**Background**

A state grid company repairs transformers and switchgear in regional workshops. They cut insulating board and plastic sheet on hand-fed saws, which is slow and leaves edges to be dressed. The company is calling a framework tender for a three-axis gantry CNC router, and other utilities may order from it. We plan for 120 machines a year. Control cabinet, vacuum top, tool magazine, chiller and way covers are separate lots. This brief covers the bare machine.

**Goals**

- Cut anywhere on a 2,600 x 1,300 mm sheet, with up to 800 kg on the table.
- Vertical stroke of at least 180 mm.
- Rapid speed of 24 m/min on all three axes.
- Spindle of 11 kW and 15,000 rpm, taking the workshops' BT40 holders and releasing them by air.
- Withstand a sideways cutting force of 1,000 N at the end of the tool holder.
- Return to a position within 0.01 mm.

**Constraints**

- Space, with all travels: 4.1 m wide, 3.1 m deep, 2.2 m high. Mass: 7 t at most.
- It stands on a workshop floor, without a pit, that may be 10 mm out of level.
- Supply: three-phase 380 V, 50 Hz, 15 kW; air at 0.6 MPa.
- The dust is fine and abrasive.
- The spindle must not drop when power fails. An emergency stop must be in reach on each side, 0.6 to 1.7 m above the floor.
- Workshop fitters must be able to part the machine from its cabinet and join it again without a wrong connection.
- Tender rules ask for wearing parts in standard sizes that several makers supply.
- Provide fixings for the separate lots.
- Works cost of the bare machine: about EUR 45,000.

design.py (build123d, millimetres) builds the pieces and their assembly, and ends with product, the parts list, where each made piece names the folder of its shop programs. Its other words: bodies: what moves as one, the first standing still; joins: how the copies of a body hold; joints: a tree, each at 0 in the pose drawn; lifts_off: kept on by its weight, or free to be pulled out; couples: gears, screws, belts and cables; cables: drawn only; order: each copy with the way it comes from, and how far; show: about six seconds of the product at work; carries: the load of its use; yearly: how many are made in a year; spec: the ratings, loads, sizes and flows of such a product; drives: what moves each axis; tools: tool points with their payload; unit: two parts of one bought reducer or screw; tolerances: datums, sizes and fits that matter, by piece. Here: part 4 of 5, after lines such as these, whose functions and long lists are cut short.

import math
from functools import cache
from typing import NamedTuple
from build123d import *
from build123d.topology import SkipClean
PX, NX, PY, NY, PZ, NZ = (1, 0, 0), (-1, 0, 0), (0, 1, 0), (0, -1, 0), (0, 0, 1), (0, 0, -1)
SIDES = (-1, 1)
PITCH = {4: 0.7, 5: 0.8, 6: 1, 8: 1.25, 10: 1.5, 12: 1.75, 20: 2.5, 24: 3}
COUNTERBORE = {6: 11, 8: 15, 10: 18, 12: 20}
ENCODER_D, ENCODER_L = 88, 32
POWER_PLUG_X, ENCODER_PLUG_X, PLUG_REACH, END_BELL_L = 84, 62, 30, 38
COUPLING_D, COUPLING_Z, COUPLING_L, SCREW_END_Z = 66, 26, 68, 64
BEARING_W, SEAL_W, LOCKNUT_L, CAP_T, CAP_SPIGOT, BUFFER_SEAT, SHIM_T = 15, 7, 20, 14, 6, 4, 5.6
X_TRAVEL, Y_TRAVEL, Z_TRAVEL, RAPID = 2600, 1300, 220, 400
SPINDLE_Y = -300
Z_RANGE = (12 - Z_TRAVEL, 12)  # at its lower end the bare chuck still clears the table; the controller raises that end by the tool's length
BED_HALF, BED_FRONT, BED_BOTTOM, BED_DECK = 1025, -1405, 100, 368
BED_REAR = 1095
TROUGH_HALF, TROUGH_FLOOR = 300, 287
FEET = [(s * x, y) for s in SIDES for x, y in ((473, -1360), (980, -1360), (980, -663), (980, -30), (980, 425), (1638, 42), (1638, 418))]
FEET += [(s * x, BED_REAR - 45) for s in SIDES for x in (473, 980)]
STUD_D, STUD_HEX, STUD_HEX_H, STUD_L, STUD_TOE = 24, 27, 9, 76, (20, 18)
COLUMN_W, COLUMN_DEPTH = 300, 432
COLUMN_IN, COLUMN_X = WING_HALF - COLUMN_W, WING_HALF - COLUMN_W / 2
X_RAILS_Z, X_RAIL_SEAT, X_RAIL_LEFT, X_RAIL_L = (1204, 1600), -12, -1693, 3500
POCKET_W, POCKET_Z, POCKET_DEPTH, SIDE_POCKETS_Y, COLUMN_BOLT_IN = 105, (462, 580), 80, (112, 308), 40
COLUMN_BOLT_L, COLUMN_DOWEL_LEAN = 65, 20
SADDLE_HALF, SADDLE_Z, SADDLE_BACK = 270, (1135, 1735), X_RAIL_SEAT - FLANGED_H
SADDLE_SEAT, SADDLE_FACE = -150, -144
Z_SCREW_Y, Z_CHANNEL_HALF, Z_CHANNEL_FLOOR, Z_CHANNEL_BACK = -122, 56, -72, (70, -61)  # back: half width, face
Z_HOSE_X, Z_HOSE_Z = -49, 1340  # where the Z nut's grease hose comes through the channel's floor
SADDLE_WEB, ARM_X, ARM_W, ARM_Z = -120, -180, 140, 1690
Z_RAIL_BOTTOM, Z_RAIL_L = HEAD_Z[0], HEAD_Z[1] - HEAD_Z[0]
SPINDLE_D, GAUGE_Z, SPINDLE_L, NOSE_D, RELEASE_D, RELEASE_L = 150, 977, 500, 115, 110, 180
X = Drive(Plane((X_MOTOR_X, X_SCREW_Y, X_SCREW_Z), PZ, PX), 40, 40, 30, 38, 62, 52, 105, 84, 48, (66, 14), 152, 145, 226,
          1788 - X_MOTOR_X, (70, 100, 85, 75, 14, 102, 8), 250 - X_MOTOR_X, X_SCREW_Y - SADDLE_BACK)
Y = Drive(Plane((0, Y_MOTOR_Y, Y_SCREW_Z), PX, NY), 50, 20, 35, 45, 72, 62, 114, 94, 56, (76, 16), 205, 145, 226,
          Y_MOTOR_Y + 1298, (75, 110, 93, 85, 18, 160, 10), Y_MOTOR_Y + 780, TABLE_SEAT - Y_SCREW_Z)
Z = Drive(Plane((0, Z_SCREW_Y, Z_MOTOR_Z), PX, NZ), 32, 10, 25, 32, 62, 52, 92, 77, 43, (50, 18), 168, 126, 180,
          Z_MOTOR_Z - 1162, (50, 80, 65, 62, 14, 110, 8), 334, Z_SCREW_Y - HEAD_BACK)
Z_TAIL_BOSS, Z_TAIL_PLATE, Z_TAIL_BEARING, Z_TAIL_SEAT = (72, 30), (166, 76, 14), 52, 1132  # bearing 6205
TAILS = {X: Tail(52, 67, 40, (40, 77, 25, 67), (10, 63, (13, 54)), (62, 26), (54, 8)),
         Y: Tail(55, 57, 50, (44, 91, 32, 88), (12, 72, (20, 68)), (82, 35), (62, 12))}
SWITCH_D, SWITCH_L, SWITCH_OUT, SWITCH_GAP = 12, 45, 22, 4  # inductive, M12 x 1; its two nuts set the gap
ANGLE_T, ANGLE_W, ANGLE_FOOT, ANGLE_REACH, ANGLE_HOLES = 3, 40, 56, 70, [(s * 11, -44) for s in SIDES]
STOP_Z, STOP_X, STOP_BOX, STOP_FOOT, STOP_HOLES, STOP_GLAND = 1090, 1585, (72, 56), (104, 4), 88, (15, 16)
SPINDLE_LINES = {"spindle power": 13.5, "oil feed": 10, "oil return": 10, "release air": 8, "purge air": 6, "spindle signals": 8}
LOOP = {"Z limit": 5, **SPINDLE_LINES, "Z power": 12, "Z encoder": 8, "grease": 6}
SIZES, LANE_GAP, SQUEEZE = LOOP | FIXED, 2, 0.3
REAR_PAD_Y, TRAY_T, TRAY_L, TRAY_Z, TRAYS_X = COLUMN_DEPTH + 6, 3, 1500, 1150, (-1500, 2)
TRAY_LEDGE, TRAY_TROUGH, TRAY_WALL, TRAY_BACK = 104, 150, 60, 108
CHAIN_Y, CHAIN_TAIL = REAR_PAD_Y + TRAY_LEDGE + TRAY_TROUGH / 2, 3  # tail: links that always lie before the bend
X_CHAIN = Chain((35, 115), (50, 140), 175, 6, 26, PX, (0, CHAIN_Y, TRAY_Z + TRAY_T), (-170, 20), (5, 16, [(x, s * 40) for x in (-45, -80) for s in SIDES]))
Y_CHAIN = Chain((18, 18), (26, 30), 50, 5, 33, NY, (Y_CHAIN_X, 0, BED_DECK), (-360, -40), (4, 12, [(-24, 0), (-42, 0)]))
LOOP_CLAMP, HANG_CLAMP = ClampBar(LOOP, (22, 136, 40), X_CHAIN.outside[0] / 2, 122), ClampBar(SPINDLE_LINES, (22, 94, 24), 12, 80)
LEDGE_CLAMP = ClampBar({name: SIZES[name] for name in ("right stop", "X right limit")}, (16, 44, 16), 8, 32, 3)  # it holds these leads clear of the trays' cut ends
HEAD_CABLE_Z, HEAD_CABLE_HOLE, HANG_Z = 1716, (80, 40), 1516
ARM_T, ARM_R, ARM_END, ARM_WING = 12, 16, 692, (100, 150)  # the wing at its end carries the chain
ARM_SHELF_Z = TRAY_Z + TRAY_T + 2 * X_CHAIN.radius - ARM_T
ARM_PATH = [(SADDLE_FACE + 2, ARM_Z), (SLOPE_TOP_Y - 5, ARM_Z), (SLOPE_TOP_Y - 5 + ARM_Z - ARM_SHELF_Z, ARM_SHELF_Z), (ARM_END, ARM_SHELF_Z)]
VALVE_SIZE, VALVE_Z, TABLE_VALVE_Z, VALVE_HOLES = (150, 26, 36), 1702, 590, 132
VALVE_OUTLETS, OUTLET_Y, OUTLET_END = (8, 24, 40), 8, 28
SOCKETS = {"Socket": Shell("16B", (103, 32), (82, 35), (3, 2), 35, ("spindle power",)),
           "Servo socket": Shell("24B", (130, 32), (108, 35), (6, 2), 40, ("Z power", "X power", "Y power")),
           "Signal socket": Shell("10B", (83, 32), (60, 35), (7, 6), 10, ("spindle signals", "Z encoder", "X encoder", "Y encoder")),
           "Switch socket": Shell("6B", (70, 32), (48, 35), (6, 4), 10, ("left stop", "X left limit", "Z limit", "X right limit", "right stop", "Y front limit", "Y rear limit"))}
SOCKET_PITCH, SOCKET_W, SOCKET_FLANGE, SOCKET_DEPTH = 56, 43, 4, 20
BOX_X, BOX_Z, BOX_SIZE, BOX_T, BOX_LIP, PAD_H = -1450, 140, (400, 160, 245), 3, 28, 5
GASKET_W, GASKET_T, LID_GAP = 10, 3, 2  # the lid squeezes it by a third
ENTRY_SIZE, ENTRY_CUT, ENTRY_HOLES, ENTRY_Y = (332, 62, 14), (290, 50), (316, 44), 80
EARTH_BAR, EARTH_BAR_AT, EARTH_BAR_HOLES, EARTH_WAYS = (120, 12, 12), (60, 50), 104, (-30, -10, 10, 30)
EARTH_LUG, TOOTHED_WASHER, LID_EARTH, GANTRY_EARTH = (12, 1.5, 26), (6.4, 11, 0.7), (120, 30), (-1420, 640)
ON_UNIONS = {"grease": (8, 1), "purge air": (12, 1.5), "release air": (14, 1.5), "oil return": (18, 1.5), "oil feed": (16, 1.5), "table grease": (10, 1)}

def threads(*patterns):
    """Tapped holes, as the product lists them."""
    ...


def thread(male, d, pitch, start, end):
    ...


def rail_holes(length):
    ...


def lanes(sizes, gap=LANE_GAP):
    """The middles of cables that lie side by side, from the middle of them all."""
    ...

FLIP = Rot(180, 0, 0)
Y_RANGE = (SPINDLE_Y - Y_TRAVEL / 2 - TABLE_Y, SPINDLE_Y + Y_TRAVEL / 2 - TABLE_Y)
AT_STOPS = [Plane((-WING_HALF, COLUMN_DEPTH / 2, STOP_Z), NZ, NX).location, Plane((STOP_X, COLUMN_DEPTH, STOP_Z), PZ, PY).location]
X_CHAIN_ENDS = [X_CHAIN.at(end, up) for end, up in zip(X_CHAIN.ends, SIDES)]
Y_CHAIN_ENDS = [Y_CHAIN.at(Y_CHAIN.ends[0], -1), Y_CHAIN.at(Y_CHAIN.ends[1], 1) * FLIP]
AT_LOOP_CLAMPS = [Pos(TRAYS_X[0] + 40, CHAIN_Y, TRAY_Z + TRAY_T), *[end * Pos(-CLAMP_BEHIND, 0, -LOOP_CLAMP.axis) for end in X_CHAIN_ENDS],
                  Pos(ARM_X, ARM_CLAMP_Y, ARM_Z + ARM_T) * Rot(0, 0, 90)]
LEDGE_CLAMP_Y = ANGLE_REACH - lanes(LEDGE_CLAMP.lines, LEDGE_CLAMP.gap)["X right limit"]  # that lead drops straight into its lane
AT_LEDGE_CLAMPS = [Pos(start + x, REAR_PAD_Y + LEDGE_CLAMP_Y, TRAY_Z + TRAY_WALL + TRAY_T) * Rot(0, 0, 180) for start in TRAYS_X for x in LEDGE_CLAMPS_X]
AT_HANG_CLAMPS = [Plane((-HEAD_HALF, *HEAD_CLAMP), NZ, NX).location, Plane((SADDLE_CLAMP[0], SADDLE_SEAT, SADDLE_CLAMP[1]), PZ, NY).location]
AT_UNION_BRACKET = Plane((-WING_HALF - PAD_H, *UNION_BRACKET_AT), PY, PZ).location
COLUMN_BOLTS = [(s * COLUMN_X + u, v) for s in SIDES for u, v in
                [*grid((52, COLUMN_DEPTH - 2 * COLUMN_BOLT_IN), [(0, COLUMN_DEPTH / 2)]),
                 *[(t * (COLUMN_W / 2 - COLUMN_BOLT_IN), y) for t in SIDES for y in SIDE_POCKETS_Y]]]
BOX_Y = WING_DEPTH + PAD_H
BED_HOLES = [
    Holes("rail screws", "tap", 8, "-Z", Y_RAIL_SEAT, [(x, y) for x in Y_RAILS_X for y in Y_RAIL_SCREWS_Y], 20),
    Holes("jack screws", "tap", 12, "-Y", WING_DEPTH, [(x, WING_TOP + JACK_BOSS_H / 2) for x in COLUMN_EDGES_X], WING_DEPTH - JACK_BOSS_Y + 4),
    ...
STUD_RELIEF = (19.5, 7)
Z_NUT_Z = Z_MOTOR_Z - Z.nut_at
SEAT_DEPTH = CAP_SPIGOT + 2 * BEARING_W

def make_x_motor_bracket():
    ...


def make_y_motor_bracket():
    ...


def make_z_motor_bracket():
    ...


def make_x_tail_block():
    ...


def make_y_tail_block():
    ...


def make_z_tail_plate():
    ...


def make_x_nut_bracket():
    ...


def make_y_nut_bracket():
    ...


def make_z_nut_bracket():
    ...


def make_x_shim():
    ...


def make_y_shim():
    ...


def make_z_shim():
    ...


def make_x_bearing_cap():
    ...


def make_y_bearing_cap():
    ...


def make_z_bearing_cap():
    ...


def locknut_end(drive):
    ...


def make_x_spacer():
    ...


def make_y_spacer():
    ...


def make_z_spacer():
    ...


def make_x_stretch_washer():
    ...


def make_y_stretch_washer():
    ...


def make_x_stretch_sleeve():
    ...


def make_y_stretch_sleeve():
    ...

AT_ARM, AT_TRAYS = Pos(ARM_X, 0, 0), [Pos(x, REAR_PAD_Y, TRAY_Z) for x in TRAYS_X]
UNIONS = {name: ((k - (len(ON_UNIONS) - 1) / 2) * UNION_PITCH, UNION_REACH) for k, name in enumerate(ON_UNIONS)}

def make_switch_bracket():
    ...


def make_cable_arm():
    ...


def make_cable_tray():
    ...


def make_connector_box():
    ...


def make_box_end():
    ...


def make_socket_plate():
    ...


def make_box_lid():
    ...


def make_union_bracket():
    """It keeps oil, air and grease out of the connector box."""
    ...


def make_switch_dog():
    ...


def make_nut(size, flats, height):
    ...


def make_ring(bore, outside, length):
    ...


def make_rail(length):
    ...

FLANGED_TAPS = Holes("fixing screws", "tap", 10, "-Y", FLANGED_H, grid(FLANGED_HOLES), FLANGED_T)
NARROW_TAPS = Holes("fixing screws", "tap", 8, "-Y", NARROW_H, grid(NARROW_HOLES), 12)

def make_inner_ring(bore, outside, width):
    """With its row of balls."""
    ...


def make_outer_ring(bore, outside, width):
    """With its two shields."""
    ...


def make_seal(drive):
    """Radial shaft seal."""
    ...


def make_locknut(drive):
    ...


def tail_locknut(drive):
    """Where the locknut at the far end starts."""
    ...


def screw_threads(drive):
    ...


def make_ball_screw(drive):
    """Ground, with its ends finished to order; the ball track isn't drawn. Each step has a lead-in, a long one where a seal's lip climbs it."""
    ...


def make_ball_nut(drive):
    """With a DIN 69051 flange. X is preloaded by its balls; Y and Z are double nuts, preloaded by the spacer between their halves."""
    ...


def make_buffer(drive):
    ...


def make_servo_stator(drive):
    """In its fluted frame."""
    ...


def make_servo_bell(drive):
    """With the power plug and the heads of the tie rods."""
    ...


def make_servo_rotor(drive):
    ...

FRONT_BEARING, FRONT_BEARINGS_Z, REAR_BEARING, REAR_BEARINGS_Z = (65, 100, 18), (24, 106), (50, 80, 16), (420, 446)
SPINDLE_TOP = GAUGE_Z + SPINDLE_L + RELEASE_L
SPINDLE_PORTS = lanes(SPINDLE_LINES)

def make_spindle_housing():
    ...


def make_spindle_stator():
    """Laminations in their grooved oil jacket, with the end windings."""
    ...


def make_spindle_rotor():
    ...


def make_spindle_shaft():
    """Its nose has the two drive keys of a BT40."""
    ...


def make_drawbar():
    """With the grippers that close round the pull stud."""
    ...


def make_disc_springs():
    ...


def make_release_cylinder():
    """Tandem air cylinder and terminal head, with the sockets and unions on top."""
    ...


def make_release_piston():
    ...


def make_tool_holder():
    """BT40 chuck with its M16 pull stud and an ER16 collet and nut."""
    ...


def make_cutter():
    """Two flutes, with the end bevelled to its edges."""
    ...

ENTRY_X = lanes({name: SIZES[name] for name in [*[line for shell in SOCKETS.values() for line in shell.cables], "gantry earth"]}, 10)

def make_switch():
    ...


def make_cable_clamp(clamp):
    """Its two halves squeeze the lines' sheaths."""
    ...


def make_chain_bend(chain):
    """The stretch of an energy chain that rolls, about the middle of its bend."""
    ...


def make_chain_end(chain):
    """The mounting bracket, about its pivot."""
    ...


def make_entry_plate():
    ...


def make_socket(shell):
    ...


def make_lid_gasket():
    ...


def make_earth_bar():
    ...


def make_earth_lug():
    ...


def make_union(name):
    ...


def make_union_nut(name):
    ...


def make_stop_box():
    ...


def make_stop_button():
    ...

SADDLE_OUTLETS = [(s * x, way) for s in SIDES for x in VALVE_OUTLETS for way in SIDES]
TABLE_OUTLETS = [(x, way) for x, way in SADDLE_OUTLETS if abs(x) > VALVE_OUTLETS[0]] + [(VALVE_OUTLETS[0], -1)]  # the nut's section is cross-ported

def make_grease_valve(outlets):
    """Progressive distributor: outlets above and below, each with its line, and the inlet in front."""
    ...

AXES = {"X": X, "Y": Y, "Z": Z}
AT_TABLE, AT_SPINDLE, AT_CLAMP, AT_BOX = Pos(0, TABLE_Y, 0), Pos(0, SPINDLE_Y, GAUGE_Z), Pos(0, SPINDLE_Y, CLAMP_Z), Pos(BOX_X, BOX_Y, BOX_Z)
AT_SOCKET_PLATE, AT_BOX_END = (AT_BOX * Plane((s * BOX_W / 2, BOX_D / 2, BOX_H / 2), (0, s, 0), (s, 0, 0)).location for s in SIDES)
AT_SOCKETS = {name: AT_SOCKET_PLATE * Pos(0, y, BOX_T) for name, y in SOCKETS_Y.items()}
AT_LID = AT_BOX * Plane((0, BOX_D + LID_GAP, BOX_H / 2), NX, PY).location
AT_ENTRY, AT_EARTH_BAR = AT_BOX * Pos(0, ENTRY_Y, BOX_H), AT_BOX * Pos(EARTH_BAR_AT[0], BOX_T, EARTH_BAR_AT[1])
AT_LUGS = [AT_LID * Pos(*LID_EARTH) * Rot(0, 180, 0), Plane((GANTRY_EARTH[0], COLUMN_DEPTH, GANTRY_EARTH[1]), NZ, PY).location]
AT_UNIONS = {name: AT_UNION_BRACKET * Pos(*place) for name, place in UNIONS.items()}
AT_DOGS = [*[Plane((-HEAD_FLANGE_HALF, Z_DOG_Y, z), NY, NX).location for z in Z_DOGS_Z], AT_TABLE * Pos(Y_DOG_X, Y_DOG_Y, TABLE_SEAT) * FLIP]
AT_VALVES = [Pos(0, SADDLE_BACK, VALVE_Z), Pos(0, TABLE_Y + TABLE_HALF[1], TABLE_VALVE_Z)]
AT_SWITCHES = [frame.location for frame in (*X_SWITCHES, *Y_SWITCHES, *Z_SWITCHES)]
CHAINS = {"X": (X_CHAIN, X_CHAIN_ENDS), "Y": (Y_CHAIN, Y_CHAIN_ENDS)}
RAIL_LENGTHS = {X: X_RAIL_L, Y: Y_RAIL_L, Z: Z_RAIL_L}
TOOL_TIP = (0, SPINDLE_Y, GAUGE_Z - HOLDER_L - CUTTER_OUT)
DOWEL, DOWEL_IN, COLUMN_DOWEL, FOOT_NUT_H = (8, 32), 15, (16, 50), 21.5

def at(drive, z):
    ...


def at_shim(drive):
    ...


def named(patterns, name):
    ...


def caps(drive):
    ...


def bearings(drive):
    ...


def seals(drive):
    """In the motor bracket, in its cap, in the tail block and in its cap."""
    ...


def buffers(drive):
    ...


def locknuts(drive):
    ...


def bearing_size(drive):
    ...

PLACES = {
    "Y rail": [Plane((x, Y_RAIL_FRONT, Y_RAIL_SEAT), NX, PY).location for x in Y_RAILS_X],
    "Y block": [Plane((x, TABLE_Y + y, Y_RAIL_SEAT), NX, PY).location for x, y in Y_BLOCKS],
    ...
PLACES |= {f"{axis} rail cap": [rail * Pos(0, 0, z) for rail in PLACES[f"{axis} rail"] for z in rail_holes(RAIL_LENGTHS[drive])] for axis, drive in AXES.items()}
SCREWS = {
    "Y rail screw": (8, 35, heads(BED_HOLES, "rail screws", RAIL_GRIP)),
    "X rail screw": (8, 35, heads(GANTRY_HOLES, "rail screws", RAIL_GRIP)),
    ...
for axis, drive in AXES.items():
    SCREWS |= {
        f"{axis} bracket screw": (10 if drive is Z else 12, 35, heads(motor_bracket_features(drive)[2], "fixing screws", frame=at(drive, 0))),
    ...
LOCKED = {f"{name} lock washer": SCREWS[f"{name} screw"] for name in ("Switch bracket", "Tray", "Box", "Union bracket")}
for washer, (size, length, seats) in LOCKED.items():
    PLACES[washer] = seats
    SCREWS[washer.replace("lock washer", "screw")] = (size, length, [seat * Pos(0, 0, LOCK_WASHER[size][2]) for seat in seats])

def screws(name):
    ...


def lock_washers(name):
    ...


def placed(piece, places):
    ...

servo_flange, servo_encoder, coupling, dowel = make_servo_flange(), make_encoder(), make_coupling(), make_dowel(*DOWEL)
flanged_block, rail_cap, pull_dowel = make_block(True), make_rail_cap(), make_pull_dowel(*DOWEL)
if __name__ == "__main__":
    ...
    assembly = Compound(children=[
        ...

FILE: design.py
        *screws("Y block screw"),  # Y block screw
        at(Y, 0) * make_y_motor_bracket(),  # Y motor bracket-1
        *screws("Y bracket screw"),  # Y bracket screw
        *placed(dowel, PLACES["Y bracket dowel"]),  # Y bracket dowel
        at(Y, 0) * servo_flange,  # Y motor flange-1
        at(Y, 0) * make_servo_stator(Y),  # Y motor-1
        at(Y, 0) * make_servo_bell(Y),  # Y motor bell-1
        at(Y, 0) * make_servo_rotor(Y),  # Y motor rotor-1
        at(Y, -Y.motor) * servo_encoder,  # Y encoder-1
        *screws("Y motor screw"),  # Y motor screw
        at(Y, COUPLING_Z) * coupling,  # Y coupling-1
        at(Y, 0) * make_ball_screw(Y),  # Y ball screw-1
        *placed(make_locknut(Y), locknuts(Y)),  # Y locknut
        at(Y, locknut_end(Y)) * make_y_spacer(),  # Y spacer-1
        *placed(make_outer_ring(*bearing_size(Y)), bearings(Y)),  # Y outer ring
        *placed(make_inner_ring(*bearing_size(Y)), bearings(Y)),  # Y inner ring
        *placed(make_seal(Y), seals(Y)),  # Y seal
        *placed(make_y_bearing_cap(), caps(Y)),  # Y bearing cap
        *screws("Y cap screw"),  # Y cap screw
        *placed(make_buffer(Y), buffers(Y)),  # Y buffer
        at(Y, Y.nut_at) * make_ball_nut(Y),  # Y ball nut-1
        *screws("Y nut screw"),  # Y nut screw
        at(Y, Y.nut_at) * make_y_nut_bracket(),  # Y nut bracket-1
        at_shim(Y) * make_y_shim(),  # Y shim-1
        *screws("Y nut bracket screw"),  # Y nut bracket screw
        *placed(dowel, PLACES["Y nut dowel"]),  # Y nut dowel
        at(Y, Y.tail) * make_y_tail_block(),  # Y tail block-1
        at(Y, Y.tail + SEAT_DEPTH) * make_y_stretch_sleeve(),  # Y stretch sleeve-1
        at(Y, tail_locknut(Y) - TAILS[Y].washer[1]) * make_y_stretch_washer(),  # Y stretch washer-1
        *screws("Y tail screw"),  # Y tail screw
        *placed(pull_dowel, PLACES["Y tail dowel"]),  # Y tail dowel
        *placed(make_rail(X_RAIL_L), PLACES["X rail"]),  # X rail
        *screws("X rail screw"),  # X rail screw
        *placed(rail_cap, PLACES["X rail cap"]),  # X rail cap
        *placed(flanged_block, PLACES["X block"]),  # X block
        *screws("X block screw"),  # X block screw
        at(X, 0) * make_x_motor_bracket(),  # X motor bracket-1
        *screws("X bracket screw"),  # X bracket screw
        *placed(dowel, PLACES["X bracket dowel"]),  # X bracket dowel
        at(X, 0) * servo_flange,  # X motor flange-1
        at(X, 0) * make_servo_stator(X),  # X motor-1
        at(X, 0) * make_servo_bell(X),  # X motor bell-1
        at(X, 0) * make_servo_rotor(X),  # X motor rotor-1
        at(X, -X.motor) * servo_encoder,  # X encoder-1
        *screws("X motor screw"),  # X motor screw
        at(X, COUPLING_Z) * coupling,  # X coupling-1
        at(X, 0) * make_ball_screw(X),  # X ball screw-1
        *placed(make_locknut(X), locknuts(X)),  # X locknut
        at(X, locknut_end(X)) * make_x_spacer(),  # X spacer-1
        *placed(make_outer_ring(*bearing_size(X)), bearings(X)),  # X outer ring
        *placed(make_inner_ring(*bearing_size(X)), bearings(X)),  # X inner ring
        *placed(make_seal(X), seals(X)),  # X seal
        *placed(make_x_bearing_cap(), caps(X)),  # X bearing cap
        *screws("X cap screw"),  # X cap screw
        *placed(make_buffer(X), buffers(X)),  # X buffer
        at(X, X.nut_at) * make_ball_nut(X),  # X ball nut-1
        *screws("X nut screw"),  # X nut screw
        at(X, X.nut_at) * make_x_nut_bracket(),  # X nut bracket-1
        at_shim(X) * make_x_shim(),  # X shim-1
        *screws("X nut bracket screw"),  # X nut bracket screw
        *placed(dowel, PLACES["X nut dowel"]),  # X nut dowel
        at(X, X.tail) * make_x_tail_block(),  # X tail block-1
        at(X, X.tail + SEAT_DEPTH) * make_x_stretch_sleeve(),  # X stretch sleeve-1
        at(X, tail_locknut(X) - TAILS[X].washer[1]) * make_x_stretch_washer(),  # X stretch washer-1
        *screws("X tail screw"),  # X tail screw
        *placed(pull_dowel, PLACES["X tail dowel"]),  # X tail dowel
        *placed(make_rail(Z_RAIL_L), PLACES["Z rail"]),  # Z rail
        *screws("Z rail screw"),  # Z rail screw
        *placed(rail_cap, PLACES["Z rail cap"]),  # Z rail cap
        *placed(flanged_block, PLACES["Z block"]),  # Z block
        *screws("Z block screw"),  # Z block screw
        at(Z, 0) * make_z_motor_bracket(),  # Z motor bracket-1
        *screws("Z bracket screw"),  # Z bracket screw
        *placed(dowel, PLACES["Z bracket dowel"]),  # Z bracket dowel
        at(Z, 0) * servo_flange,  # Z motor flange-1
        at(Z, 0) * make_servo_stator(Z),  # Z motor-1
        at(Z, 0) * make_servo_bell(Z),  # Z motor bell-1
        at(Z, 0) * make_servo_rotor(Z),  # Z motor rotor-1
        at(Z, -Z.motor) * servo_encoder,  # Z encoder-1
        *screws("Z motor screw"),  # Z motor screw
        at(Z, COUPLING_Z) * coupling,  # Z coupling-1
        at(Z, 0) * make_ball_screw(Z),  # Z ball screw-1
        *placed(make_locknut(Z), locknuts(Z)),  # Z locknut
        at(Z, locknut_end(Z)) * make_z_spacer(),  # Z spacer-1
        *placed(make_outer_ring(*bearing_size(Z)), bearings(Z)),  # Z outer ring
        *placed(make_inner_ring(*bearing_size(Z)), bearings(Z)),  # Z inner ring
        *placed(make_seal(Z), seals(Z)),  # Z seal
        *placed(make_z_bearing_cap(), caps(Z)),  # Z bearing cap
        *screws("Z cap screw"),  # Z cap screw
        *placed(make_buffer(Z), buffers(Z)),  # Z buffer
        at(Z, Z.nut_at) * make_ball_nut(Z),  # Z ball nut-1
        *screws("Z nut screw"),  # Z nut screw
        at(Z, Z.nut_at) * make_z_nut_bracket(),  # Z nut bracket-1
        at_shim(Z) * make_z_shim(),  # Z shim-1
        *screws("Z nut bracket screw"),  # Z nut bracket screw
        *placed(dowel, PLACES["Z nut dowel"]),  # Z nut dowel
        at(Z, Z.tail) * make_z_tail_plate(),  # Z tail plate-1
        at(Z, tail_locknut(Z) - BEARING_W) * make_ring(33.6, Z_TAIL_BEARING, BEARING_W),  # Z tail outer ring-1
        at(Z, tail_locknut(Z) - BEARING_W) * make_ring(Z.journal, 33.6, BEARING_W),  # Z tail inner ring-1
        *screws("Z tail screw"),  # Z tail screw
        *placed(dowel, PLACES["Z tail dowel"]),  # Z tail dowel
        AT_SPINDLE * make_spindle_housing(),  # Spindle housing-1
        AT_SPINDLE * make_spindle_stator(),  # Spindle stator-1
        AT_SPINDLE * make_spindle_shaft(),  # Spindle shaft-1
        AT_SPINDLE * make_spindle_rotor(),  # Spindle rotor-1
        *placed(make_outer_ring(*FRONT_BEARING), [AT_SPINDLE * Pos(0, 0, z) for z in FRONT_BEARINGS_Z]),  # Spindle front outer ring
        *placed(make_inner_ring(*FRONT_BEARING), [AT_SPINDLE * Pos(0, 0, z) for z in FRONT_BEARINGS_Z]),  # Spindle front inner ring
        *placed(make_outer_ring(*REAR_BEARING), [AT_SPINDLE * Pos(0, 0, z) for z in REAR_BEARINGS_Z]),  # Spindle rear outer ring
        *placed(make_inner_ring(*REAR_BEARING), [AT_SPINDLE * Pos(0, 0, z) for z in REAR_BEARINGS_Z]),  # Spindle rear inner ring
        AT_SPINDLE * make_drawbar(),  # Drawbar-1
        AT_SPINDLE * make_disc_springs(),  # Drawbar disc stack-1
        AT_SPINDLE * Pos(0, 0, SPINDLE_L) * make_release_cylinder(),  # Release cylinder-1
        AT_SPINDLE * Pos(0, 0, SPINDLE_L) * make_release_piston(),  # Release piston-1
        AT_SPINDLE * make_tool_holder(),  # Tool holder-1
        Pos(TOOL_TIP) * make_cutter(),  # Cutter-1
        *placed(make_switch_bracket(), AT_SWITCHES),  # Switch bracket
        *placed(make_switch(), [place * Pos(0, ANGLE_REACH, 0) for place in AT_SWITCHES]),  # Limit switch
        *placed(make_nut(SWITCH_D, 18, 6), PLACES["Switch nut"]),  # Switch nut
        *lock_washers("Switch bracket lock washer"),  # Switch bracket lock washer
        *screws("Switch bracket screw"),  # Switch bracket screw
        *placed(make_switch_dog(), AT_DOGS),  # Switch dog
        *screws("Dog screw"),  # Dog screw
        *placed(make_stop_box(), AT_STOPS),  # Stop box
        *placed(make_stop_button(), [stop * Pos(0, 0, STOP_BOX[1]) for stop in AT_STOPS]),  # Stop button
        *screws("Stop screw"),  # Stop screw
        AT_VALVES[0] * make_grease_valve(SADDLE_OUTLETS),  # Grease valve-1
        AT_VALVES[1] * make_grease_valve(TABLE_OUTLETS),  # Table grease valve-1
        *screws("Valve screw"),  # Valve screw
        AT_ARM * make_cable_arm(),  # Cable arm-1
        *screws("Arm screw"),  # Arm screw
        *placed(make_cable_tray(), AT_TRAYS),  # Cable tray
        *lock_washers("Tray lock washer"),  # Tray lock washer
        *screws("Tray screw"),  # Tray screw
        *placed(make_cable_clamp(LEDGE_CLAMP), AT_LEDGE_CLAMPS),  # Ledge clamp
        *screws("Ledge clamp screw"),  # Ledge clamp screw
        X_CHAIN.at(X_CHAIN.bend, 0) * make_chain_bend(X_CHAIN),  # X chain-1
        *placed(make_chain_end(X_CHAIN), X_CHAIN_ENDS),  # X chain end
        *screws("X chain screw"),  # X chain screw
        Y_CHAIN.at(Y_CHAIN.bend, 0) * make_chain_bend(Y_CHAIN),  # Y chain-1
        *placed(make_chain_end(Y_CHAIN), Y_CHAIN_ENDS),  # Y chain end
        *screws("Y chain screw"),  # Y chain screw
        *placed(make_cable_clamp(LOOP_CLAMP), AT_LOOP_CLAMPS),  # Cable clamp
        *screws("Cable clamp screw"),  # Cable clamp screw
        *placed(make_cable_clamp(HANG_CLAMP), AT_HANG_CLAMPS),  # Hanging clamp
        *screws("Hanging clamp screw"),  # Hanging clamp screw
        AT_BOX * make_connector_box(),  # Connector box-1
        AT_BOX_END * make_box_end(),  # Box end-1
        AT_SOCKET_PLATE * make_socket_plate(),  # Socket plate-1
        *lock_washers("Box lock washer"),  # Box lock washer
        *screws("Box screw"),  # Box screw
        AT_ENTRY * make_entry_plate(),  # Entry plate-1
        *screws("Entry screw"),  # Entry screw
        AT_SOCKETS["Socket"] * make_socket(SOCKETS["Socket"]),  # Socket-1
        AT_SOCKETS["Servo socket"] * make_socket(SOCKETS["Servo socket"]),  # Servo socket-1
        AT_SOCKETS["Signal socket"] * make_socket(SOCKETS["Signal socket"]),  # Signal socket-1
        AT_SOCKETS["Switch socket"] * make_socket(SOCKETS["Switch socket"]),  # Switch socket-1
        *screws("Socket screw"),  # Socket screw
        AT_EARTH_BAR * make_earth_bar(),  # Earth bar-1
        *screws("Earth bar screw"),  # Earth bar screw
        *placed(make_earth_lug(), AT_LUGS),  # Earth lug
        *screws("Earth screw"),  # Earth screw
        *placed(make_ring(*TOOTHED_WASHER), PLACES["Toothed lock washer"]),  # Toothed lock washer
        AT_LID * make_box_lid(),  # Box lid-1
        AT_LID * make_lid_gasket(),  # Lid gasket-1
        *screws("Lid screw"),  # Lid screw
        AT_UNION_BRACKET * make_union_bracket(),  # Union bracket-1
        *lock_washers("Union bracket lock washer"),  # Union bracket lock washer
        *screws("Union bracket screw"),  # Union bracket screw
        AT_UNIONS["grease"] * FLIP * make_union("grease"),  # Grease union-1
        AT_UNIONS["purge air"] * FLIP * make_union("purge air"),  # Purge air union-1
        AT_UNIONS["release air"] * FLIP * make_union("release air"),  # Release air union-1
        AT_UNIONS["oil return"] * FLIP * make_union("oil return"),  # Oil return union-1
        AT_UNIONS["oil feed"] * FLIP * make_union("oil feed"),  # Oil feed union-1
        AT_UNIONS["table grease"] * FLIP * make_union("table grease"),  # Table grease union-1
        AT_UNIONS["grease"] * Pos(0, 0, BOX_T) * make_union_nut("grease"),  # Grease union nut-1
        AT_UNIONS["purge air"] * Pos(0, 0, BOX_T) * make_union_nut("purge air"),  # Purge air union nut-1
        AT_UNIONS["release air"] * Pos(0, 0, BOX_T) * make_union_nut("release air"),  # Release air union nut-1
        AT_UNIONS["oil return"] * Pos(0, 0, BOX_T) * make_union_nut("oil return"),  # Oil return union nut-1
        AT_UNIONS["oil feed"] * Pos(0, 0, BOX_T) * make_union_nut("oil feed"),  # Oil feed union nut-1
        AT_UNIONS["table grease"] * Pos(0, 0, BOX_T) * make_union_nut("table grease"),  # Table grease union nut-1
    ])


# ---------------------------------------------------------------- the pieces
COUNTS = {name: len(places) for name, places in PLACES.items()} | {name: len(screw[2]) for name, screw in SCREWS.items()}
COUNTS |= {f"{axis} {name}": len(places(drive)) for axis, drive in AXES.items()
           for name, places in (("bearing cap", caps), ("outer ring", bearings), ("inner ring", bearings), ("seal", seals), ("buffer", buffers), ("locknut", locknuts))}
COUNTS |= dict.fromkeys(("Spindle front outer ring", "Spindle front inner ring", "Spindle rear outer ring", "Spindle rear inner ring", "Cable tray",
                         "Stop box", "Stop button", "X chain end", "Y chain end", "Hanging clamp", "Earth lug"), 2)
COUNTS |= {"Switch dog": len(AT_DOGS), "Cable clamp": len(AT_LOOP_CLAMPS), "Ledge clamp": len(AT_LEDGE_CLAMPS)}


def every(*names):
    return [f"{name}-{k + 1}" for name in names for k in range(COUNTS.get(name, 1))]


def some(name, *numbers):
    return [f"{name}-{k}" for k in numbers]


def made(name, material, finish, **more):
    return {name: {"folder": name.lower().replace(" ", "_"), "material": material, "finish": finish, **more}}


def unit(name, finish, grams, material="steel", **more):
    return {"bought": name, "finish": finish, "material": material, "grams": grams, **more}


GREY, WHITE, MID_GREY, RED, POWDER = "#a6a6a3 paint", "#e8e8e6 paint", "#bdbdbd paint", "#b23a30 paint", "#a6a6a3 paint"
BRIGHT = "#ededed steel"
SPINDLE = "motor spindle BT40, 150 mm, 380 V 11 kW, 15000 rpm, oil cooled, with encoder, thermistor and clamp sensors"
SERVOS = {X: ("AC servo motor 130 frame, 380 V 1.5 kW, 10 N m, 1500 rpm, 23-bit encoder, thermal protector", 10, 25, 4900, "#a3a3d6 paint"),
          Y: ("AC servo motor 130 frame, 380 V 2.3 kW, 15 N m, 1500 rpm, 23-bit encoder, thermal protector", 15, 45, 8100, "#a3a3d6 paint"),
          Z: ("AC servo motor 130 frame, 380 V 1.5 kW, 6 N m, 2500 rpm, 23-bit encoder, thermal protector, 24 V brake 8 N m", 6, 18, 4600, "#dcdcdc paint")}
PULL_DOWEL = "dowel pin with internal thread, ISO 8735, %d m6 x %d"
STOP = "emergency stop button in its box, two NC contacts, 24 V 3 A"
RAIL_GRAMS_A_MM, SCREW_EFFICIENCY = 6.06, 0.9

PIECES = {
    **made("Bed", "cast iron", GREY, threads=threads(named(BED_HOLES, "feet"))), **made("Gantry", "cast iron", GREY), **made("Table", "cast iron", GREY),
    **made("Saddle", "cast iron", WHITE), **made("Head", "cast iron", WHITE), **made("Spindle clamp", "cast iron", MID_GREY),
    **made("Foot pad", "steel C45", "#d8d6d2 paint"),
    **made("Foot stud", "steel C45", "zinc steel", threads=[thread(True, STUD_D, PITCH[STUD_D], STUD_HEX_H + STUD_L, STUD_HEX_H + STUD_RELIEF[1])]),
    **made("X tail block", "cast iron", MID_GREY), **made("Y tail block", "cast iron", MID_GREY), **made("Z tail plate", "cast iron", MID_GREY),
    **made("X nut bracket", "cast iron", WHITE), **made("Y nut bracket", "cast iron", "#9c1010 paint"), **made("Z nut bracket", "cast iron", WHITE),
    **made("Switch bracket", "steel DC01", "zinc steel"), **made("Switch dog", "mild steel S235", "blackened steel"),
    **made("Cable arm", "mild steel S235", POWDER), **made("Cable tray", "steel DC01", POWDER),
    **made("Connector box", "steel DC01", POWDER), **made("Box lid", "steel DC01", POWDER),
    **made("Box end", "steel DC01", POWDER), **made("Socket plate", "steel DC01", POWDER), **made("Union bracket", "steel DC01", POWDER),
    **{name: {"bought": f"ISO4762 M{size}x{length}", "finish": "zinc steel"} for name, (size, length, _) in SCREWS.items()},
    "Foot nut": {"bought": f"ISO4032 M{STUD_D}"}, "Column bolt": {"bought": f"ISO4017 M20x{COLUMN_BOLT_L}"}, "Column washer": {"bought": "ISO7089 M20"},
    "Column dowel": unit(PULL_DOWEL % COLUMN_DOWEL, "steel", 72), "Switch nut": {"bought": "ISO4035 M12x1"},
    "Spindle housing": unit(SPINDLE, "#7d7d7b steel", 21000), "Spindle stator": unit(SPINDLE, "copper", 12000),
    "Spindle shaft": unit(SPINDLE, "#7d7d7b steel", 8600), "Spindle rotor": unit(SPINDLE, "aluminium", 4000),
    "Spindle front outer ring": unit(SPINDLE, "steel", 220), "Spindle front inner ring": unit(SPINDLE, "steel", 200),
    "Spindle rear outer ring": unit(SPINDLE, "steel", 130), "Spindle rear inner ring": unit(SPINDLE, "steel", 120),
    "Drawbar": unit(SPINDLE, "steel", 1150), "Drawbar disc stack": unit(SPINDLE, "blackened steel", 550),
    "Release cylinder": unit(SPINDLE, "#7d7d7b steel", 2500, "aluminium"), "Release piston": unit(SPINDLE, "aluminium", 1030, "aluminium"),
    "Tool holder": unit("collet chuck BT40-ER16-90 with pull stud, 6 mm collet and clamp nut", "blackened steel", 1400),
    "Cutter": unit("HSS end mill 6 x 135, two flutes", BRIGHT, 29),
    "Limit switch": unit("inductive proximity switch M12, range 8 mm, 24 V 10 mA, PNP, NC", "nickel", 25, "brass", threads=[thread(True, SWITCH_D, 1, SWITCH_OUT, SWITCH_OUT - SWITCH_L + 4)]),
    "Grease valve": unit(f"progressive grease distributor, {len(SADDLE_OUTLETS)} outlets", "zinc steel", 1000),
    "Table grease valve": unit(f"progressive grease distributor, {len(TABLE_OUTLETS)} outlets", "zinc steel", 1000),
    "Cable clamp": unit(f"split strain relief clamp, {len(LOOP)} ways", "black plastic", 95, "PP"),
    "Hanging clamp": unit(f"split strain relief clamp, {len(SPINDLE_LINES)} ways", "black plastic", 36, "PP"),
    "Ledge clamp": unit(f"split strain relief clamp, {len(LEDGE_CLAMP.lines)} ways", "black plastic", 9, "PP"),
    "Entry plate": unit(f"split cable entry plate with its seal and {len(ENTRY_X)} grommets", "black plastic", 300, "PA6"),
    **{name: unit(f"heavy-duty connector {shell.size}, keyed bulkhead socket with seal, {math.prod(shell.contacts)} contacts and earth, {500 if shell.amps > 16 else 250} V {shell.amps} A",
                  "grey paint", 3 * shell.cut[0], "aluminium") for name, shell in SOCKETS.items()},
    "Lid gasket": unit(f"self-adhesive EPDM foam gasket strip {GASKET_W} x {GASKET_T}", "black rubber", 6, "foam"),
    "Earth bar": unit(f"earth terminal bar, {len(EARTH_WAYS)} ways of 16 mm2", "brass", 140, "brass"),
    "Earth lug": unit("earth ring terminal M6, 10 mm2", "tin", 8, "copper"),
    "Toothed lock washer": unit("toothed lock washer DIN 6797 A, M6", "zinc steel", 0.3),
    **{name: unit(f"serrated conical lock washer for socket heads, M{size}", "zinc steel", {6: 0.3, 8: 0.5}[size]) for name, (size, _, _) in LOCKED.items()},
    **{f"{name.capitalize()} union": unit(f"bulkhead hose union M{size} x {pitch}", "nickel", round(size ** 2 / 4), "brass", threads=[thread(True, size, pitch, 0, -SOCKET_DEPTH)])
       for name, (size, pitch) in ON_UNIONS.items()},
    **{f"{name.capitalize()} union nut": unit(f"bulkhead nut M{size} x {pitch}", "nickel", round(size ** 3 / 200, 1), "brass", threads=[thread(False, size, pitch, 0, size / 2)])
       for name, (size, pitch) in ON_UNIONS.items()},
    "Stop box": unit(STOP, "yellow plastic", 190, "PC"), "Stop button": unit(STOP, "red plastic", 30, "PA6"),
    "Z tail outer ring": {"bought": "BEARING 6205"}, "Z tail inner ring": {"bought": "BEARING 6205"}}

for axis, drive in AXES.items():
    servo, _, _, stator_grams, colour = SERVOS[drive]
    guide = f"roller guide slide size 35, rail {RAIL_LENGTHS[drive]} with {'RGH35CA' if drive is Y else 'RGW35CC'} blocks"
    length = screw_threads(drive)[1][1] - SCREW_END_Z
    ball_screw = f"ball screw {drive.screw} x {drive.lead}, C5, {length:.0f} long, with preloaded {'single' if drive is X else 'double'} nut, DIN 69051"
    bearing = "angular contact bearing 60 deg, %d x %d x %d" % bearing_size(drive)
    PIECES |= {
        **made(f"{axis} motor bracket", "cast iron", MID_GREY), **made(f"{axis} shim", "mild steel S235", "steel"),
        **made(f"{axis} bearing cap", "steel C45", "zinc steel"), **made(f"{axis} spacer", "steel C45", "blackened steel"),
        **({} if drive is Z else made(f"{axis} stretch sleeve", "steel C45", RED) | made(f"{axis} stretch washer", "steel C45", "zinc steel")),
        f"{axis} rail": unit(guide, BRIGHT, round(RAIL_GRAMS_A_MM * RAIL_LENGTHS[drive])),
        f"{axis} block": unit(guide, "#dfe8e6 steel", 1570 if drive is Y else 1750, threads=threads(NARROW_TAPS if drive is Y else FLANGED_TAPS)),
        f"{axis} ball screw": unit(ball_screw, "#e86a6e steel" if drive is X else BRIGHT, round(length * drive.screw ** 2 * 0.0056, -2),
                                   threads=[thread(True, drive.journal, 1.5, *span) for span in screw_threads(drive)]),
        f"{axis} ball nut": unit(ball_screw, BRIGHT, {X: 2400, Y: 3500, Z: 1200}[drive]),
        f"{axis} outer ring": unit(bearing, "steel", 110), f"{axis} inner ring": unit(bearing, "steel", 130),
        f"{axis} seal": unit(f"radial shaft seal {drive.land} x {drive.seal} x {SEAL_W}", "black rubber", 12, "rubber NBR"),
        f"{axis} buffer": unit(f"polyurethane buffer ring {drive.screw + 3} x {drive.buffer[0]} x {drive.buffer[1] + BUFFER_SEAT}", "#dcdcd6 plastic", {X: 42, Y: 56, Z: 26}[drive], "TPU"),
        f"{axis} rail cap": unit(f"rail cap {COUNTERBORE[8]} mm, for M8 screws", "#f4f4f4 plastic", 0.8, "acetal (POM)"),
        f"{axis} locknut": unit(f"precision locknut M{drive.journal} x 1.5", "#8c8c8c steel", 160, threads=[thread(False, drive.journal, 1.5, 0, LOCKNUT_L)]),
        f"{axis} coupling": unit("disc coupling 66 mm with clamp hubs, bores 22, 60 N m", "#6f6f6f aluminium", 520, "aluminium"),
        f"{axis} motor": unit(servo, colour, stator_grams), f"{axis} motor flange": unit(servo, "#e4e4e4 paint", 600, "aluminium"),
        f"{axis} motor bell": unit(servo, "#e4e4e4 paint", 3000 if drive is Z else 1100, "aluminium"), f"{axis} motor rotor": unit(servo, "steel", 3600 if drive is Y else 2400),
        f"{axis} encoder": unit(servo, "#ececec plastic" if drive is Z else "black plastic", 350, "aluminium"),
        **{f"{axis} {place} dowel": {"bought": "ISO2338 %dx%d" % DOWEL} for place in ("bracket", "nut", "tail")},
        **({} if drive is Z else {f"{axis} tail dowel": unit(PULL_DOWEL % DOWEL, "steel", 11)})}
for axis, (chain, _) in CHAINS.items():
    carrier = f"energy chain {chain.inside[0]} x {chain.inside[1]} inside, R {chain.radius}, {chain.links} links, with end brackets"
    PIECES |= {f"{axis} {name}": unit(carrier, "black plastic", grams, "PA6-GF30") for name, grams in zip(("chain", "chain end"), {"X": (1400, 280), "Y": (90, 25)}[axis])}

# ---------------------------------------------------------------- what moves as one
SPINDLE_STILL = every("Spindle housing", "Spindle stator", "Spindle front outer ring", "Spindle rear outer ring", "Release cylinder", "Release piston")
SPINDLE_TURNING = every("Spindle shaft", "Spindle rotor", "Spindle front inner ring", "Spindle rear inner ring", "Drawbar", "Drawbar disc stack")


def of(axis, *names):
    return every(*[f"{axis} {name}" for name in names])


def nut_side(axis):
    return of(axis, "ball nut", "nut screw", "nut bracket", "nut bracket screw", "nut dowel", "shim")


def screw_side(axis):
    stretched = every("Z tail inner ring") if axis == "Z" else of(axis, "stretch sleeve", "stretch washer")
    return of(axis, "ball screw", "inner ring", "spacer", "locknut", "coupling", "motor rotor") + stretched


def switch(k):
    return some("Switch bracket", k) + some("Limit switch", k) + [copy for name in ("Switch nut", "Switch bracket lock washer", "Switch bracket screw") for copy in some(name, 2 * k - 1, 2 * k)]


BODIES = {
    "frame": ["Bed-1", "Gantry-1"],
    "table": ["Table-1", *of("Y", "block", "block screw"), *nut_side("Y"), "Table grease valve-1", *some("Valve screw", 3, 4),
              "Switch dog-3", *some("Dog screw", 5, 6), "Y chain end-2", *some("Y chain screw", 3, 4)],
    "saddle": ["Saddle-1", *of("X", "block", "block screw"), *nut_side("X"), *switch(5), "Grease valve-1", *some("Valve screw", 1, 2),
               *of("Z", "block", "block screw", "motor bracket", "bracket screw", "bracket dowel", "motor flange", "motor", "motor bell", "encoder", "motor screw", "outer ring", "seal", "buffer",
                   "bearing cap", "cap screw", "tail plate", "tail screw", "tail dowel", "tail outer ring"),
               *every("Cable arm", "Arm screw"), *some("Cable clamp", 3, 4), *some("Cable clamp screw", 5, 6, 7, 8), "X chain end-2", *some("X chain screw", 5, 6, 7, 8),
               "Hanging clamp-2", *some("Hanging clamp screw", 3, 4)],
    "head": [*every("Head", "Spindle clamp", "Clamp screw"), *some("Switch dog", 1, 2), *some("Dog screw", 1, 2, 3, 4), "Hanging clamp-1", *some("Hanging clamp screw", 1, 2),
             *of("Z", "rail", "rail screw", "rail cap"), *nut_side("Z"), *SPINDLE_STILL],
    "spindle": [*SPINDLE_TURNING, "Tool holder-1", "Cutter-1"],
    **{f"{axis} screw": screw_side(axis) for axis in AXES},
    **{f"{axis} chain": of(axis, "chain") for axis in CHAINS}}
SLIDES = {"X": ("frame", "saddle", PX, (-X_TRAVEL / 2, X_TRAVEL / 2)), "Y": ("frame", "table", PY, Y_RANGE), "Z": ("saddle", "head", PZ, Z_RANGE)}

JOINS = [*[[f"Foot stud-{k + 1}", f"Foot pad-{k + 1}", "rests"] for k in range(len(FEET))],
         *[[pin, into, "press"] for name, into in (("Column dowel", "Bed-1"), ("X bracket dowel", "Gantry-1"), ("Y bracket dowel", "Bed-1"), ("Z bracket dowel", "Saddle-1"),
                                                   ("X nut dowel", "Saddle-1"), ("Y nut dowel", "Table-1"), ("Z nut dowel", "Head-1"),
                                                   ("X tail dowel", "Gantry-1"), ("Y tail dowel", "Bed-1"), ("Z tail dowel", "Saddle-1")) for pin in every(name)],
         ["Spindle housing-1", "Spindle clamp-1", "clamp"], ["Tool holder-1", "Drawbar-1", "clamp"], ["Cutter-1", "Tool holder-1", "clamp"],
         ["Z buffer-2", "Z tail plate-1", "glue"],
         ["Box end-1", "Connector box-1", "weld"], ["Socket plate-1", "Connector box-1", "weld"], ["Lid gasket-1", "Box lid-1", "glue"]]
for axis in AXES:
    seats = [f"{axis} motor bracket-1", f"{axis} bearing cap-1", f"{axis} tail block-1", f"{axis} bearing cap-2"]
    JOINS += [[seal, seat, "press"] for seal, seat in zip(of(axis, "seal"), seats)]
    JOINS += [[cap, f"{axis} rail-{k // len(rail_holes(RAIL_LENGTHS[AXES[axis]])) + 1}", "press"] for k, cap in enumerate(of(axis, "rail cap"))]
    JOINS += [[buffer, cap, "glue"] for buffer, cap in zip(of(axis, "buffer"), of(axis, "bearing cap"))]
    JOINS += [[f"{axis} coupling-1", f"{axis} {shaft}-1", "clamp"] for shaft in ("ball screw", "motor rotor")]


# ---------------------------------------------------------------- order of assembly
def put(copies, way=None, travel=100):
    return {"put": copies, **({"from": [round(c) for c in way], "travel": travel} if way else {})}


def group(name, *steps):
    return {"group": name, "steps": list(steps)}


def bearing_end(axis, end, housing, way):
    """A housing with its seal, its two bearings and its cap, built on the bench. way: where its bore opens."""
    cap, name = f"{axis} cap {end}", f"{axis} bearing end {end}"
    pair = (1, 2) if end == 1 else (4, 3)
    return [group(cap, put(some(f"{axis} bearing cap", end)), put(some(f"{axis} seal", 2 * end), -way, 30), put(some(f"{axis} buffer", end), way, 50)),
            group(name, put([housing]), put(some(f"{axis} seal", 2 * end - 1), way, 70),
                  *[put(some(f"{axis} outer ring", k) + some(f"{axis} inner ring", k), way, 60) for k in pair],
                  put([f"@{cap}"], way, 30), put(some(f"{axis} cap screw", *range(6 * end - 5, 6 * end + 1)), way, 40))]


def motor_end(axis):
    """The bracket is set true to the rails in the play of its screws, and only then reamed through and pinned."""
    frame = AXES[axis].frame
    return [put([f"@{axis} bearing end 1"], frame.y_dir, 300), put(of(axis, "bracket screw"), frame.y_dir, 160), put(of(axis, "bracket dowel"), frame.y_dir, 160)]


def nut_bracket(axis):
    way = -AXES[axis].frame.y_dir
    return [put(of(axis, name), way, 200) for name in ("nut dowel", "shim", "nut bracket", "nut bracket screw")]


def feed_screw(axis):
    """The screw goes in from its far end, through the nut bracket; the tail, which is pinned once it is in line, and the motor close it in."""
    drive = AXES[axis]
    way = drive.frame.z_dir
    if drive is Z:
        tail = [put(["@Z tail"], way), put(of("Z", "tail screw"), way, 40), put(of("Z", "tail dowel"), way, 40)]
    else:
        tail = [put([f"@{axis} bearing end 2"], way, 200), put(of(axis, "tail screw"), drive.frame.y_dir), put(of(axis, "tail dowel"), drive.frame.y_dir),
                put(of(axis, "stretch sleeve"), way, 130), put(of(axis, "stretch washer"), way, 60)]
    return [put(of(axis, "ball screw", "ball nut"), way, drive.tail + 200), put(of(axis, "nut screw"), way, 40),
            put(of(axis, "spacer"), -way, 220), put(some(f"{axis} locknut", 1), -way, 170), *tail, put(some(f"{axis} locknut", 2), way, 40),
            put(of(axis, "coupling"), -way, 120), put(of(axis, "motor flange", "motor", "motor bell", "motor rotor", "encoder"), -way, 80), put(of(axis, "motor screw"), -way, 240)]


def guides(axis, way, along):
    """The rails are screwed down and capped first; the blocks run on from one end, the furthest first.
    No jig holds the pitch over an X or Y rail's length, so each is first clamped to its shoulder and serves as the jig for its own holes."""
    blocks = sorted(zip(PLACES[f"{axis} block"], of(axis, "block")), key=lambda block: block[0].position.dot(Vector(along)))
    return [put(of(axis, "rail"), way, 60), put(of(axis, "rail screw"), way, 70), put(of(axis, "rail cap"), way, 10),
            *[put([name], along, RAIL_LENGTHS[AXES[axis]]) for _, name in blocks]]


def switch_unit(k):
    way = Plane(AT_SWITCHES[k - 1]).z_dir
    return group(f"switch {k}", put(some("Switch bracket", k)), put(some("Limit switch", k), way, 50),
                 put(some("Switch nut", 2 * k - 1), way, 30), put(some("Switch nut", 2 * k), -way, 30))


def fit_switch(k):
    way = Plane(AT_SWITCHES[k - 1]).y_dir
    return [put([f"@switch {k}"], way, 60), *[put(some(f"Switch bracket {name}", 2 * k - 1, 2 * k), way, 30) for name in ("lock washer", "screw")]]


def column_bolts():
    """Washers and bolts come in through their pockets, and drop into place. The gantry is jacked square and bolted; then its feet are reamed through and pinned."""
    steps = []
    for k, (x, y) in enumerate(COLUMN_BOLTS, 1):
        side = x - math.copysign(COLUMN_X, x)
        out = (math.copysign(90, side), 0, 0) if y in SIDE_POCKETS_Y else (0, math.copysign(90, y - COLUMN_DEPTH / 2), 0)
        steps += [{"put": some(name, k), "path": [(0, 0, lift), out]} for name, lift in (("Column washer", 10), ("Column bolt", COLUMN_BOLT_L + 5))]
    for k, place in enumerate(PLACES["Column dowel"], 1):
        steps += [{"put": some("Column dowel", k), "from": tuple(Plane(place).z_dir), "travel": 200}]
    return steps


ORDER = [
    put(["Bed-1"]),
    *[step for k in range(1, len(FEET) + 1) for step in (
        group(f"foot {k}", put(some("Foot pad", k)), put(some("Foot stud", k), PZ, 30), put(some("Foot nut", k), PZ, 80)), put([f"@foot {k}"], NZ, 60))],
    *guides("Y", PZ, NY),
    *bearing_end("Y", 1, "Y motor bracket-1", Y.frame.z_dir), *motor_end("Y"),
    put(["Y chain-1", "Y chain end-1"], PZ, 40), put(some("Y chain screw", 1, 2), PZ, 40),
    group("table", put(["Table-1"]), *nut_bracket("Y"), put(["Table grease valve-1"], PY, 40), put(some("Valve screw", 3, 4), PY, 50),
          put(["Switch dog-3", "Y chain end-2"], NZ, 30), put(some("Dog screw", 5, 6) + some("Y chain screw", 3, 4), NZ, 40)),
    put(["@table"], PZ, 300), put(of("Y", "block screw"), PZ, 200),
    *bearing_end("Y", 2, "Y tail block-1", -Y.frame.z_dir), *feed_screw("Y"),
    put(["Gantry-1"], PZ, 400), *column_bolts(),
    *guides("X", NY, PX),
    *bearing_end("X", 1, "X motor bracket-1", X.frame.z_dir), *motor_end("X"),
    group("head", put(["Head-1"]), *guides("Z", PY, PZ), *nut_bracket("Z"), put(some("Switch dog", 1, 2) + ["Hanging clamp-1"], NX, 30),
          put(some("Dog screw", 1, 2, 3, 4) + some("Hanging clamp screw", 1, 2), NX, 50),
          put(SPINDLE_STILL + SPINDLE_TURNING, NZ, 600), put(["Spindle clamp-1"], NY, 120), put(every("Clamp screw"), NY, 120)),
    *bearing_end("Z", 1, "Z motor bracket-1", Z.frame.z_dir),
    group("Z tail", put(["Z tail plate-1"]), put(every("Z tail outer ring", "Z tail inner ring"), NZ, 30), put(["Z buffer-2"], PZ, 30)),
    *[switch_unit(k) for k in range(1, len(AT_SWITCHES) + 1)],
    group("saddle", put(["Saddle-1"]), *motor_end("Z"), put(["@head"], NY, 200), put(of("Z", "block screw"), PY), *feed_screw("Z"), *nut_bracket("X"),
          put(["Grease valve-1"], PY, 40), put(some("Valve screw", 1, 2), PY, 50)),
    put(["@saddle"], NY, 300), put(of("X", "block screw"), NY), *fit_switch(5), put(["Hanging clamp-2"], NY, 30), put(some("Hanging clamp screw", 3, 4), NY, 50),
    *bearing_end("X", 2, "X tail block-1", -X.frame.z_dir), *feed_screw("X"),
    *[step for k in range(1, 5) for step in fit_switch(k)],
    put(every("Cable tray"), PY, 60), put(every("Tray lock washer"), PY, 30), put(every("Tray screw"), PY, 30),
    put(every("Ledge clamp"), PZ, 40), put(every("Ledge clamp screw"), PZ, 40), put(["Cable arm-1"], PZ, 220), put(every("Arm screw"), PZ, 60),
    put(of("X", "chain", "chain end"), PZ, 80), put(of("X", "chain screw"), PZ, 60), put(every("Cable clamp"), PZ, 80), put(every("Cable clamp screw"), PZ, 70),
    *[step for k, way in ((1, NX), (2, PY)) for step in (put(some("Stop box", k) + some("Stop button", k), way, 30), put(some("Stop screw", 2 * k - 1, 2 * k), way, 80))],
    group("box", put(["Connector box-1"]), put(["Box end-1"], PX, 20), put(["Socket plate-1"], NX, 20), put(every(*SOCKETS), NX, 40), put(every("Socket screw"), NX, 40)),
    put(["@box"], PY, 60), put(["Earth bar-1"], PY, 200), put(some("Toothed lock washer", 1, 2) + every("Box lock washer"), PY, 200), put(every("Box screw", "Earth bar screw"), PY, 200),
    put(["Entry plate-1"], PZ, 30), put(every("Entry screw"), PZ, 30), put(["Earth lug-2"], PY, 20), put(["Toothed lock washer-4"], PY, 20), put(["Earth screw-2"], PY, 30),
    group("lid", put(["Box lid-1"]), put(["Lid gasket-1", "Earth lug-1"], NY, 20), put(["Toothed lock washer-3"], NY, 20), put(["Earth screw-1"], NY, 30)),
    put(["@lid"], PY, 40), put(every("Lid screw"), PY, 20),
    put(["Union bracket-1"], NX, 30), put(every("Union bracket lock washer"), NX, 100), put(every("Union bracket screw"), NX, 100),
    put(every(*[f"{name.capitalize()} union" for name in UNIONS]), NZ, 40), put(every(*[f"{name.capitalize()} union nut" for name in UNIONS]), PZ, 30),
    group("tool", put(["Tool holder-1"]), put(["Cutter-1"], NZ, 40)), put(["@tool"], NZ, 102)]


def cable(d, finish, *legs, radius=0):
    """A cable through corners that are rounded to 3.2 diameters, or to a corner's own fourth number. Each leg is a body and its corners."""
    corners = [(body, Vector(*p[:3]), p[3] if len(p) > 3 else radius or 3.2 * d) for body, *points in legs for p in points]
    ways = [(b[1] - a[1]).normalized() for a, b in zip(corners, corners[1:])]
    through = [(*corners[0][:2], ways[0])]
    for (body, corner, r), before, after in zip(corners[1:], ways, ways[1:]):
        reach = r * math.tan(math.radians(before.get_angle(after)) / 2)
        for place, way in ((corner - before * reach, before), (corner + after * reach, after)):
            if (place - through[-1][1]).dot(way) > 1:
                through.append((body, place, way))
    if (corners[-1][1] - through[-1][1]).dot(ways[-1]) > 1:
        through.append((*corners[-1][:2], ways[-1]))
    return {"d": d, "finish": finish, "through": [[body, [round(c, 1) for c in p], [round(c, 3) for c in way]] for body, p, way in through]}


ARM_LANES = {name: ARM_X + lane for name, lane in lanes(LOOP).items()}
CHAIN_LANES = {name: CHAIN_Y - lane for name, lane in lanes(LOOP).items()}
OVER_ARM_Z, LOOP_TOP_Z, LOOP_LOW_Z = (base + LOOP_CLAMP.axis for base in (ARM_Z + ARM_T, ARM_SHELF_Z + ARM_T, TRAY_Z + TRAY_T))
BOX_IN_Y, LEDGE_Z, OVER_BOX_Z = BOX_Y + ENTRY_Y, TRAY_Z + TRAY_WALL + TRAY_T + LEDGE_CLAMP.axis, 450
FINISHES = {"power": "black rubber", "encoder": "#2f7d3a plastic", "signals": "#2f7d3a plastic", "limit": "grey plastic", "feed": "#c98a2b plastic",
            "return": "#c98a2b plastic", "air": "#3b76c4 plastic", "grease": "#8a1c10 plastic", "stop": "yellow plastic", "earth": "#9db82a plastic"}


def spot(place, *offset):
    return tuple((place * Pos(*offset)).position)


def over_box(name, z=OVER_BOX_Z, y=BOX_IN_Y):
    return BOX_X + ENTRY_X[name], y, z


def over_union(name, z=520):
    return (*spot(AT_UNIONS[name], 0, 0, 0)[:2], z)


def terminal(k):
    return spot(AT_EARTH_BAR, EARTH_WAYS[k], EARTH_BAR[2] / 2, EARTH_BAR[1] / 2)


def lead(name, *legs):
    """A hose to its union, or a cable down through its grommet to the back of its socket. Its last leg ends over them."""
    if name in UNIONS:
        end = [spot(AT_UNIONS[name], 0, 0, SOCKET_DEPTH)]
    else:
        socket, names = next((socket, shell.cables) for socket, shell in SOCKETS.items() if name in shell.cables)
        spread = lanes({other: SIZES[other] for other in names}, 1)[name]
        back = spot(AT_SOCKETS[socket], spread, 0, -SOCKET_DEPTH)
        end = [over_box(name, back[2]), back]
    return cable(SIZES[name], FINISHES[name.split()[-1]], *legs, ("frame", *end))


def rolled(axis, across=0):
    """The leg round a chain's bend, from the upper run to the lower."""
    chain = CHAINS[axis][0]
    return (f"{axis} chain", *[(*spot(chain.at(chain.bend + chain.radius, up), 0, across, 0), chain.radius) for up in (1, -1)])


def chain_runs(axis):
    chain, strands = CHAINS[axis][0], 4
    d, runs = (chain.outside[1] - chain.inside[1]) / 2, zip(("frame", SLIDES[axis][1]), chain.ends, (chain.bend - CHAIN_TAIL * chain.pitch, chain.bend), SIDES)
    section = [(s * (chain.outside[1] - d) / 2, (chain.outside[0] - d) * (k / (strands - 1) - 0.5)) for s in SIDES for k in range(strands)]
    return [cable(d, "black plastic", (body, spot(chain.at(start, up), 0, *place)), (f"{axis} chain", spot(chain.at(end, up), 0, *place)))
            for body, start, end, up in runs for place in section]


def along_beam(name, *legs):
    """Over the arm, through the chain, along the tray and down behind the left column."""
    x, y, slope = ARM_LANES[name], CHAIN_LANES[name], ARM_PATH[1][0] + 15
    drop = over_union(name)[0] if name in UNIONS else TRAYS_X[0] - 70
    down = [(drop, y, 1020), over_union(name)] if name in UNIONS else [(drop, y, 580), over_box(name, 520, y), over_box(name)]
    return lead(name, *legs, ("saddle", (x, slope, OVER_ARM_Z), (x, slope + OVER_ARM_Z - LOOP_TOP_Z, LOOP_TOP_Z), (x, y, LOOP_TOP_Z)),
                rolled("X", y - CHAIN_Y), ("frame", (drop, y, LOOP_LOW_Z), *down))


def from_spindle(name):
    """Out through the head's left wall, and between two clamps round the hanging loop that takes up Z, at 7.5 diameters or more."""
    y = SPINDLE_Y + SPINDLE_PORTS[name]
    head, saddle = (spot(clamp, 0, -SPINDLE_PORTS[name], HANG_CLAMP.axis)[:2] for clamp in AT_HANG_CLAMPS)
    r = math.dist(head, saddle) / 2
    return along_beam(name, ("head", (0, y, SPINDLE_TOP), (0, y, HEAD_CABLE_Z), (*head, HEAD_CABLE_Z), (*head, HANG_Z - r, r)),
                      ("saddle", (*saddle, HANG_Z - r, r), (*saddle, OVER_ARM_Z), (ARM_LANES[name], 0, OVER_ARM_Z)))


def plug_end(drive, encoder):
    x, z = (ENCODER_PLUG_X, -drive.motor - ENCODER_L / 2) if encoder else (POWER_PLUG_X, END_BELL_L / 2 - drive.motor)
    return tuple(drive.frame.from_local_coords((x, -PLUG_REACH, z)))


def switch_end(k):
    return spot(AT_SWITCHES[k], 0, ANGLE_REACH, SWITCH_OUT - SWITCH_L)


def stop_end(k):
    return spot(AT_STOPS[k], STOP_BOX[0] / 2 + STOP_GLAND[1], 0, STOP_BOX[1] / 2)


def from_z_motor(name, *corners):
    start = plug_end(Z, "encoder" in name)
    x, y, _ = corners[-1]
    return along_beam(name, ("saddle", start, (start[0], -40, start[2]), *corners, (x, y, OVER_ARM_Z), (ARM_LANES[name], y, OVER_ARM_Z)))


def from_z_switch(name):
    _, y, z = start = switch_end(4)
    x, front = 8 - SADDLE_HALF, SADDLE_SEAT - 5
    return along_beam(name, ("saddle", start, (-222, y, z), (x, front, z + 60), (x, front, ARM_Z - 8), (x + 16, front, OVER_ARM_Z), (ARM_LANES[name], 0, OVER_ARM_Z)))


def from_x_motor(name, x, y, z):
    start = plug_end(X, "encoder" in name)
    return lead(name, ("frame", start, (start[0], y, start[2]), (x, y, 1250), (x, y, z), over_box(name, z)))


def along_ledge(name, start):
    """From the right, through the clamps on the trays' ledge."""
    x, y = TRAYS_X[0] - 25, REAR_PAD_Y + LEDGE_CLAMP_Y + lanes(LEDGE_CLAMP.lines, LEDGE_CLAMP.gap)[name]
    inward = [(start[0] - 55, y, LEDGE_Z)] if start[0] > TRAYS_X[1] + TRAY_L else []
    return lead(name, ("frame", start, (*start[:2], LEDGE_Z), *inward, (x, y, LEDGE_Z), (x, y, 600), over_box(name, 530, y), over_box(name)))


def round_bed(x, out, z):
    """Along the bed's rear face to its left corner."""
    return (x, BED_REAR + out, z), (-BED_HALF - 140 - out, BED_REAR + out, z)


def from_y_motor(name, out):
    x, y, _ = start = plug_end(Y, "encoder" in name)
    return lead(name, ("frame", start, (x, y, TROUGH_FLOOR + 9), *round_bed(x, out, TROUGH_FLOOR + 9), over_box(name, 470, 760), over_box(name, 470)))


def from_y_switch(name, k, y):
    start = switch_end(k)
    return lead(name, ("frame", start, (*start[:2], BED_DECK + 20), (start[0], y, BED_DECK + 20), over_box(name, y=y), over_box(name)))


def earth_leads():
    """From the earth bar to both power sockets' earth contacts, with slack to the lid, and out to the gantry. The bar's own screws bond box and bed."""
    lid, gantry = (spot(lug, EARTH_LUG[2], 0, 4) for lug in AT_LUGS)
    ways = [[(terminal(k)[0], terminal(k)[1], z), (x + 40, y, z), (x, y, z)]
            for k, name in enumerate(("Servo socket", "Socket")) for x, y, z in [spot(AT_SOCKETS[name], SOCKETS[name].cut[0] / 2 - 8, 0, -SOCKET_DEPTH)]]
    ways += [[(*terminal(2)[:2], lid[2] - 30), (BOX_X + 170, BOX_IN_Y, lid[2] - 30), (BOX_X + 170, lid[1] - 6, lid[2]), (lid[0] + 40, *lid[1:]), lid],
             [(*terminal(3)[:2], BOX_Z + 160), over_box("gantry earth", BOX_Z + 190), over_box("gantry earth"), over_box("gantry earth", 500, gantry[1] + 4), (*gantry[:2], gantry[2] - 50), gantry]]
    return [cable(SIZES["gantry earth"], FINISHES["earth"], ("frame", terminal(k), *way)) for k, way in enumerate(ways)]


def grease_line(body, *corners):
    return cable(5, FINISHES["grease"], (body, *corners))


def z_nut_grease(outlet, y):
    """A 4 mm hose: down the saddle's back, through the channel's floor, and in a hanging loop beside the nut to the port in its flange."""
    x, back, front, port = Z_HOSE_X, Z_CHANNEL_FLOOR - 12, Z_SCREW_Y - 18, Z_NUT_Z - Z.nut[4] / 2
    r = (back - front) / 2
    return cable(4, FINISHES["grease"], ("saddle", (outlet, y, VALVE_Z - OUTLET_END), (outlet, y, Z_HOSE_Z + 100), (x, y, Z_HOSE_Z + 50), (x, y, Z_HOSE_Z), (x, back, Z_HOSE_Z), (x, back, 1250, r)),
                 ("head", (x, front, 1250, r), (x, front, port), (-math.sqrt((Z.nut[1] / 2) ** 2 - (front - Z_SCREW_Y) ** 2), front, port)))
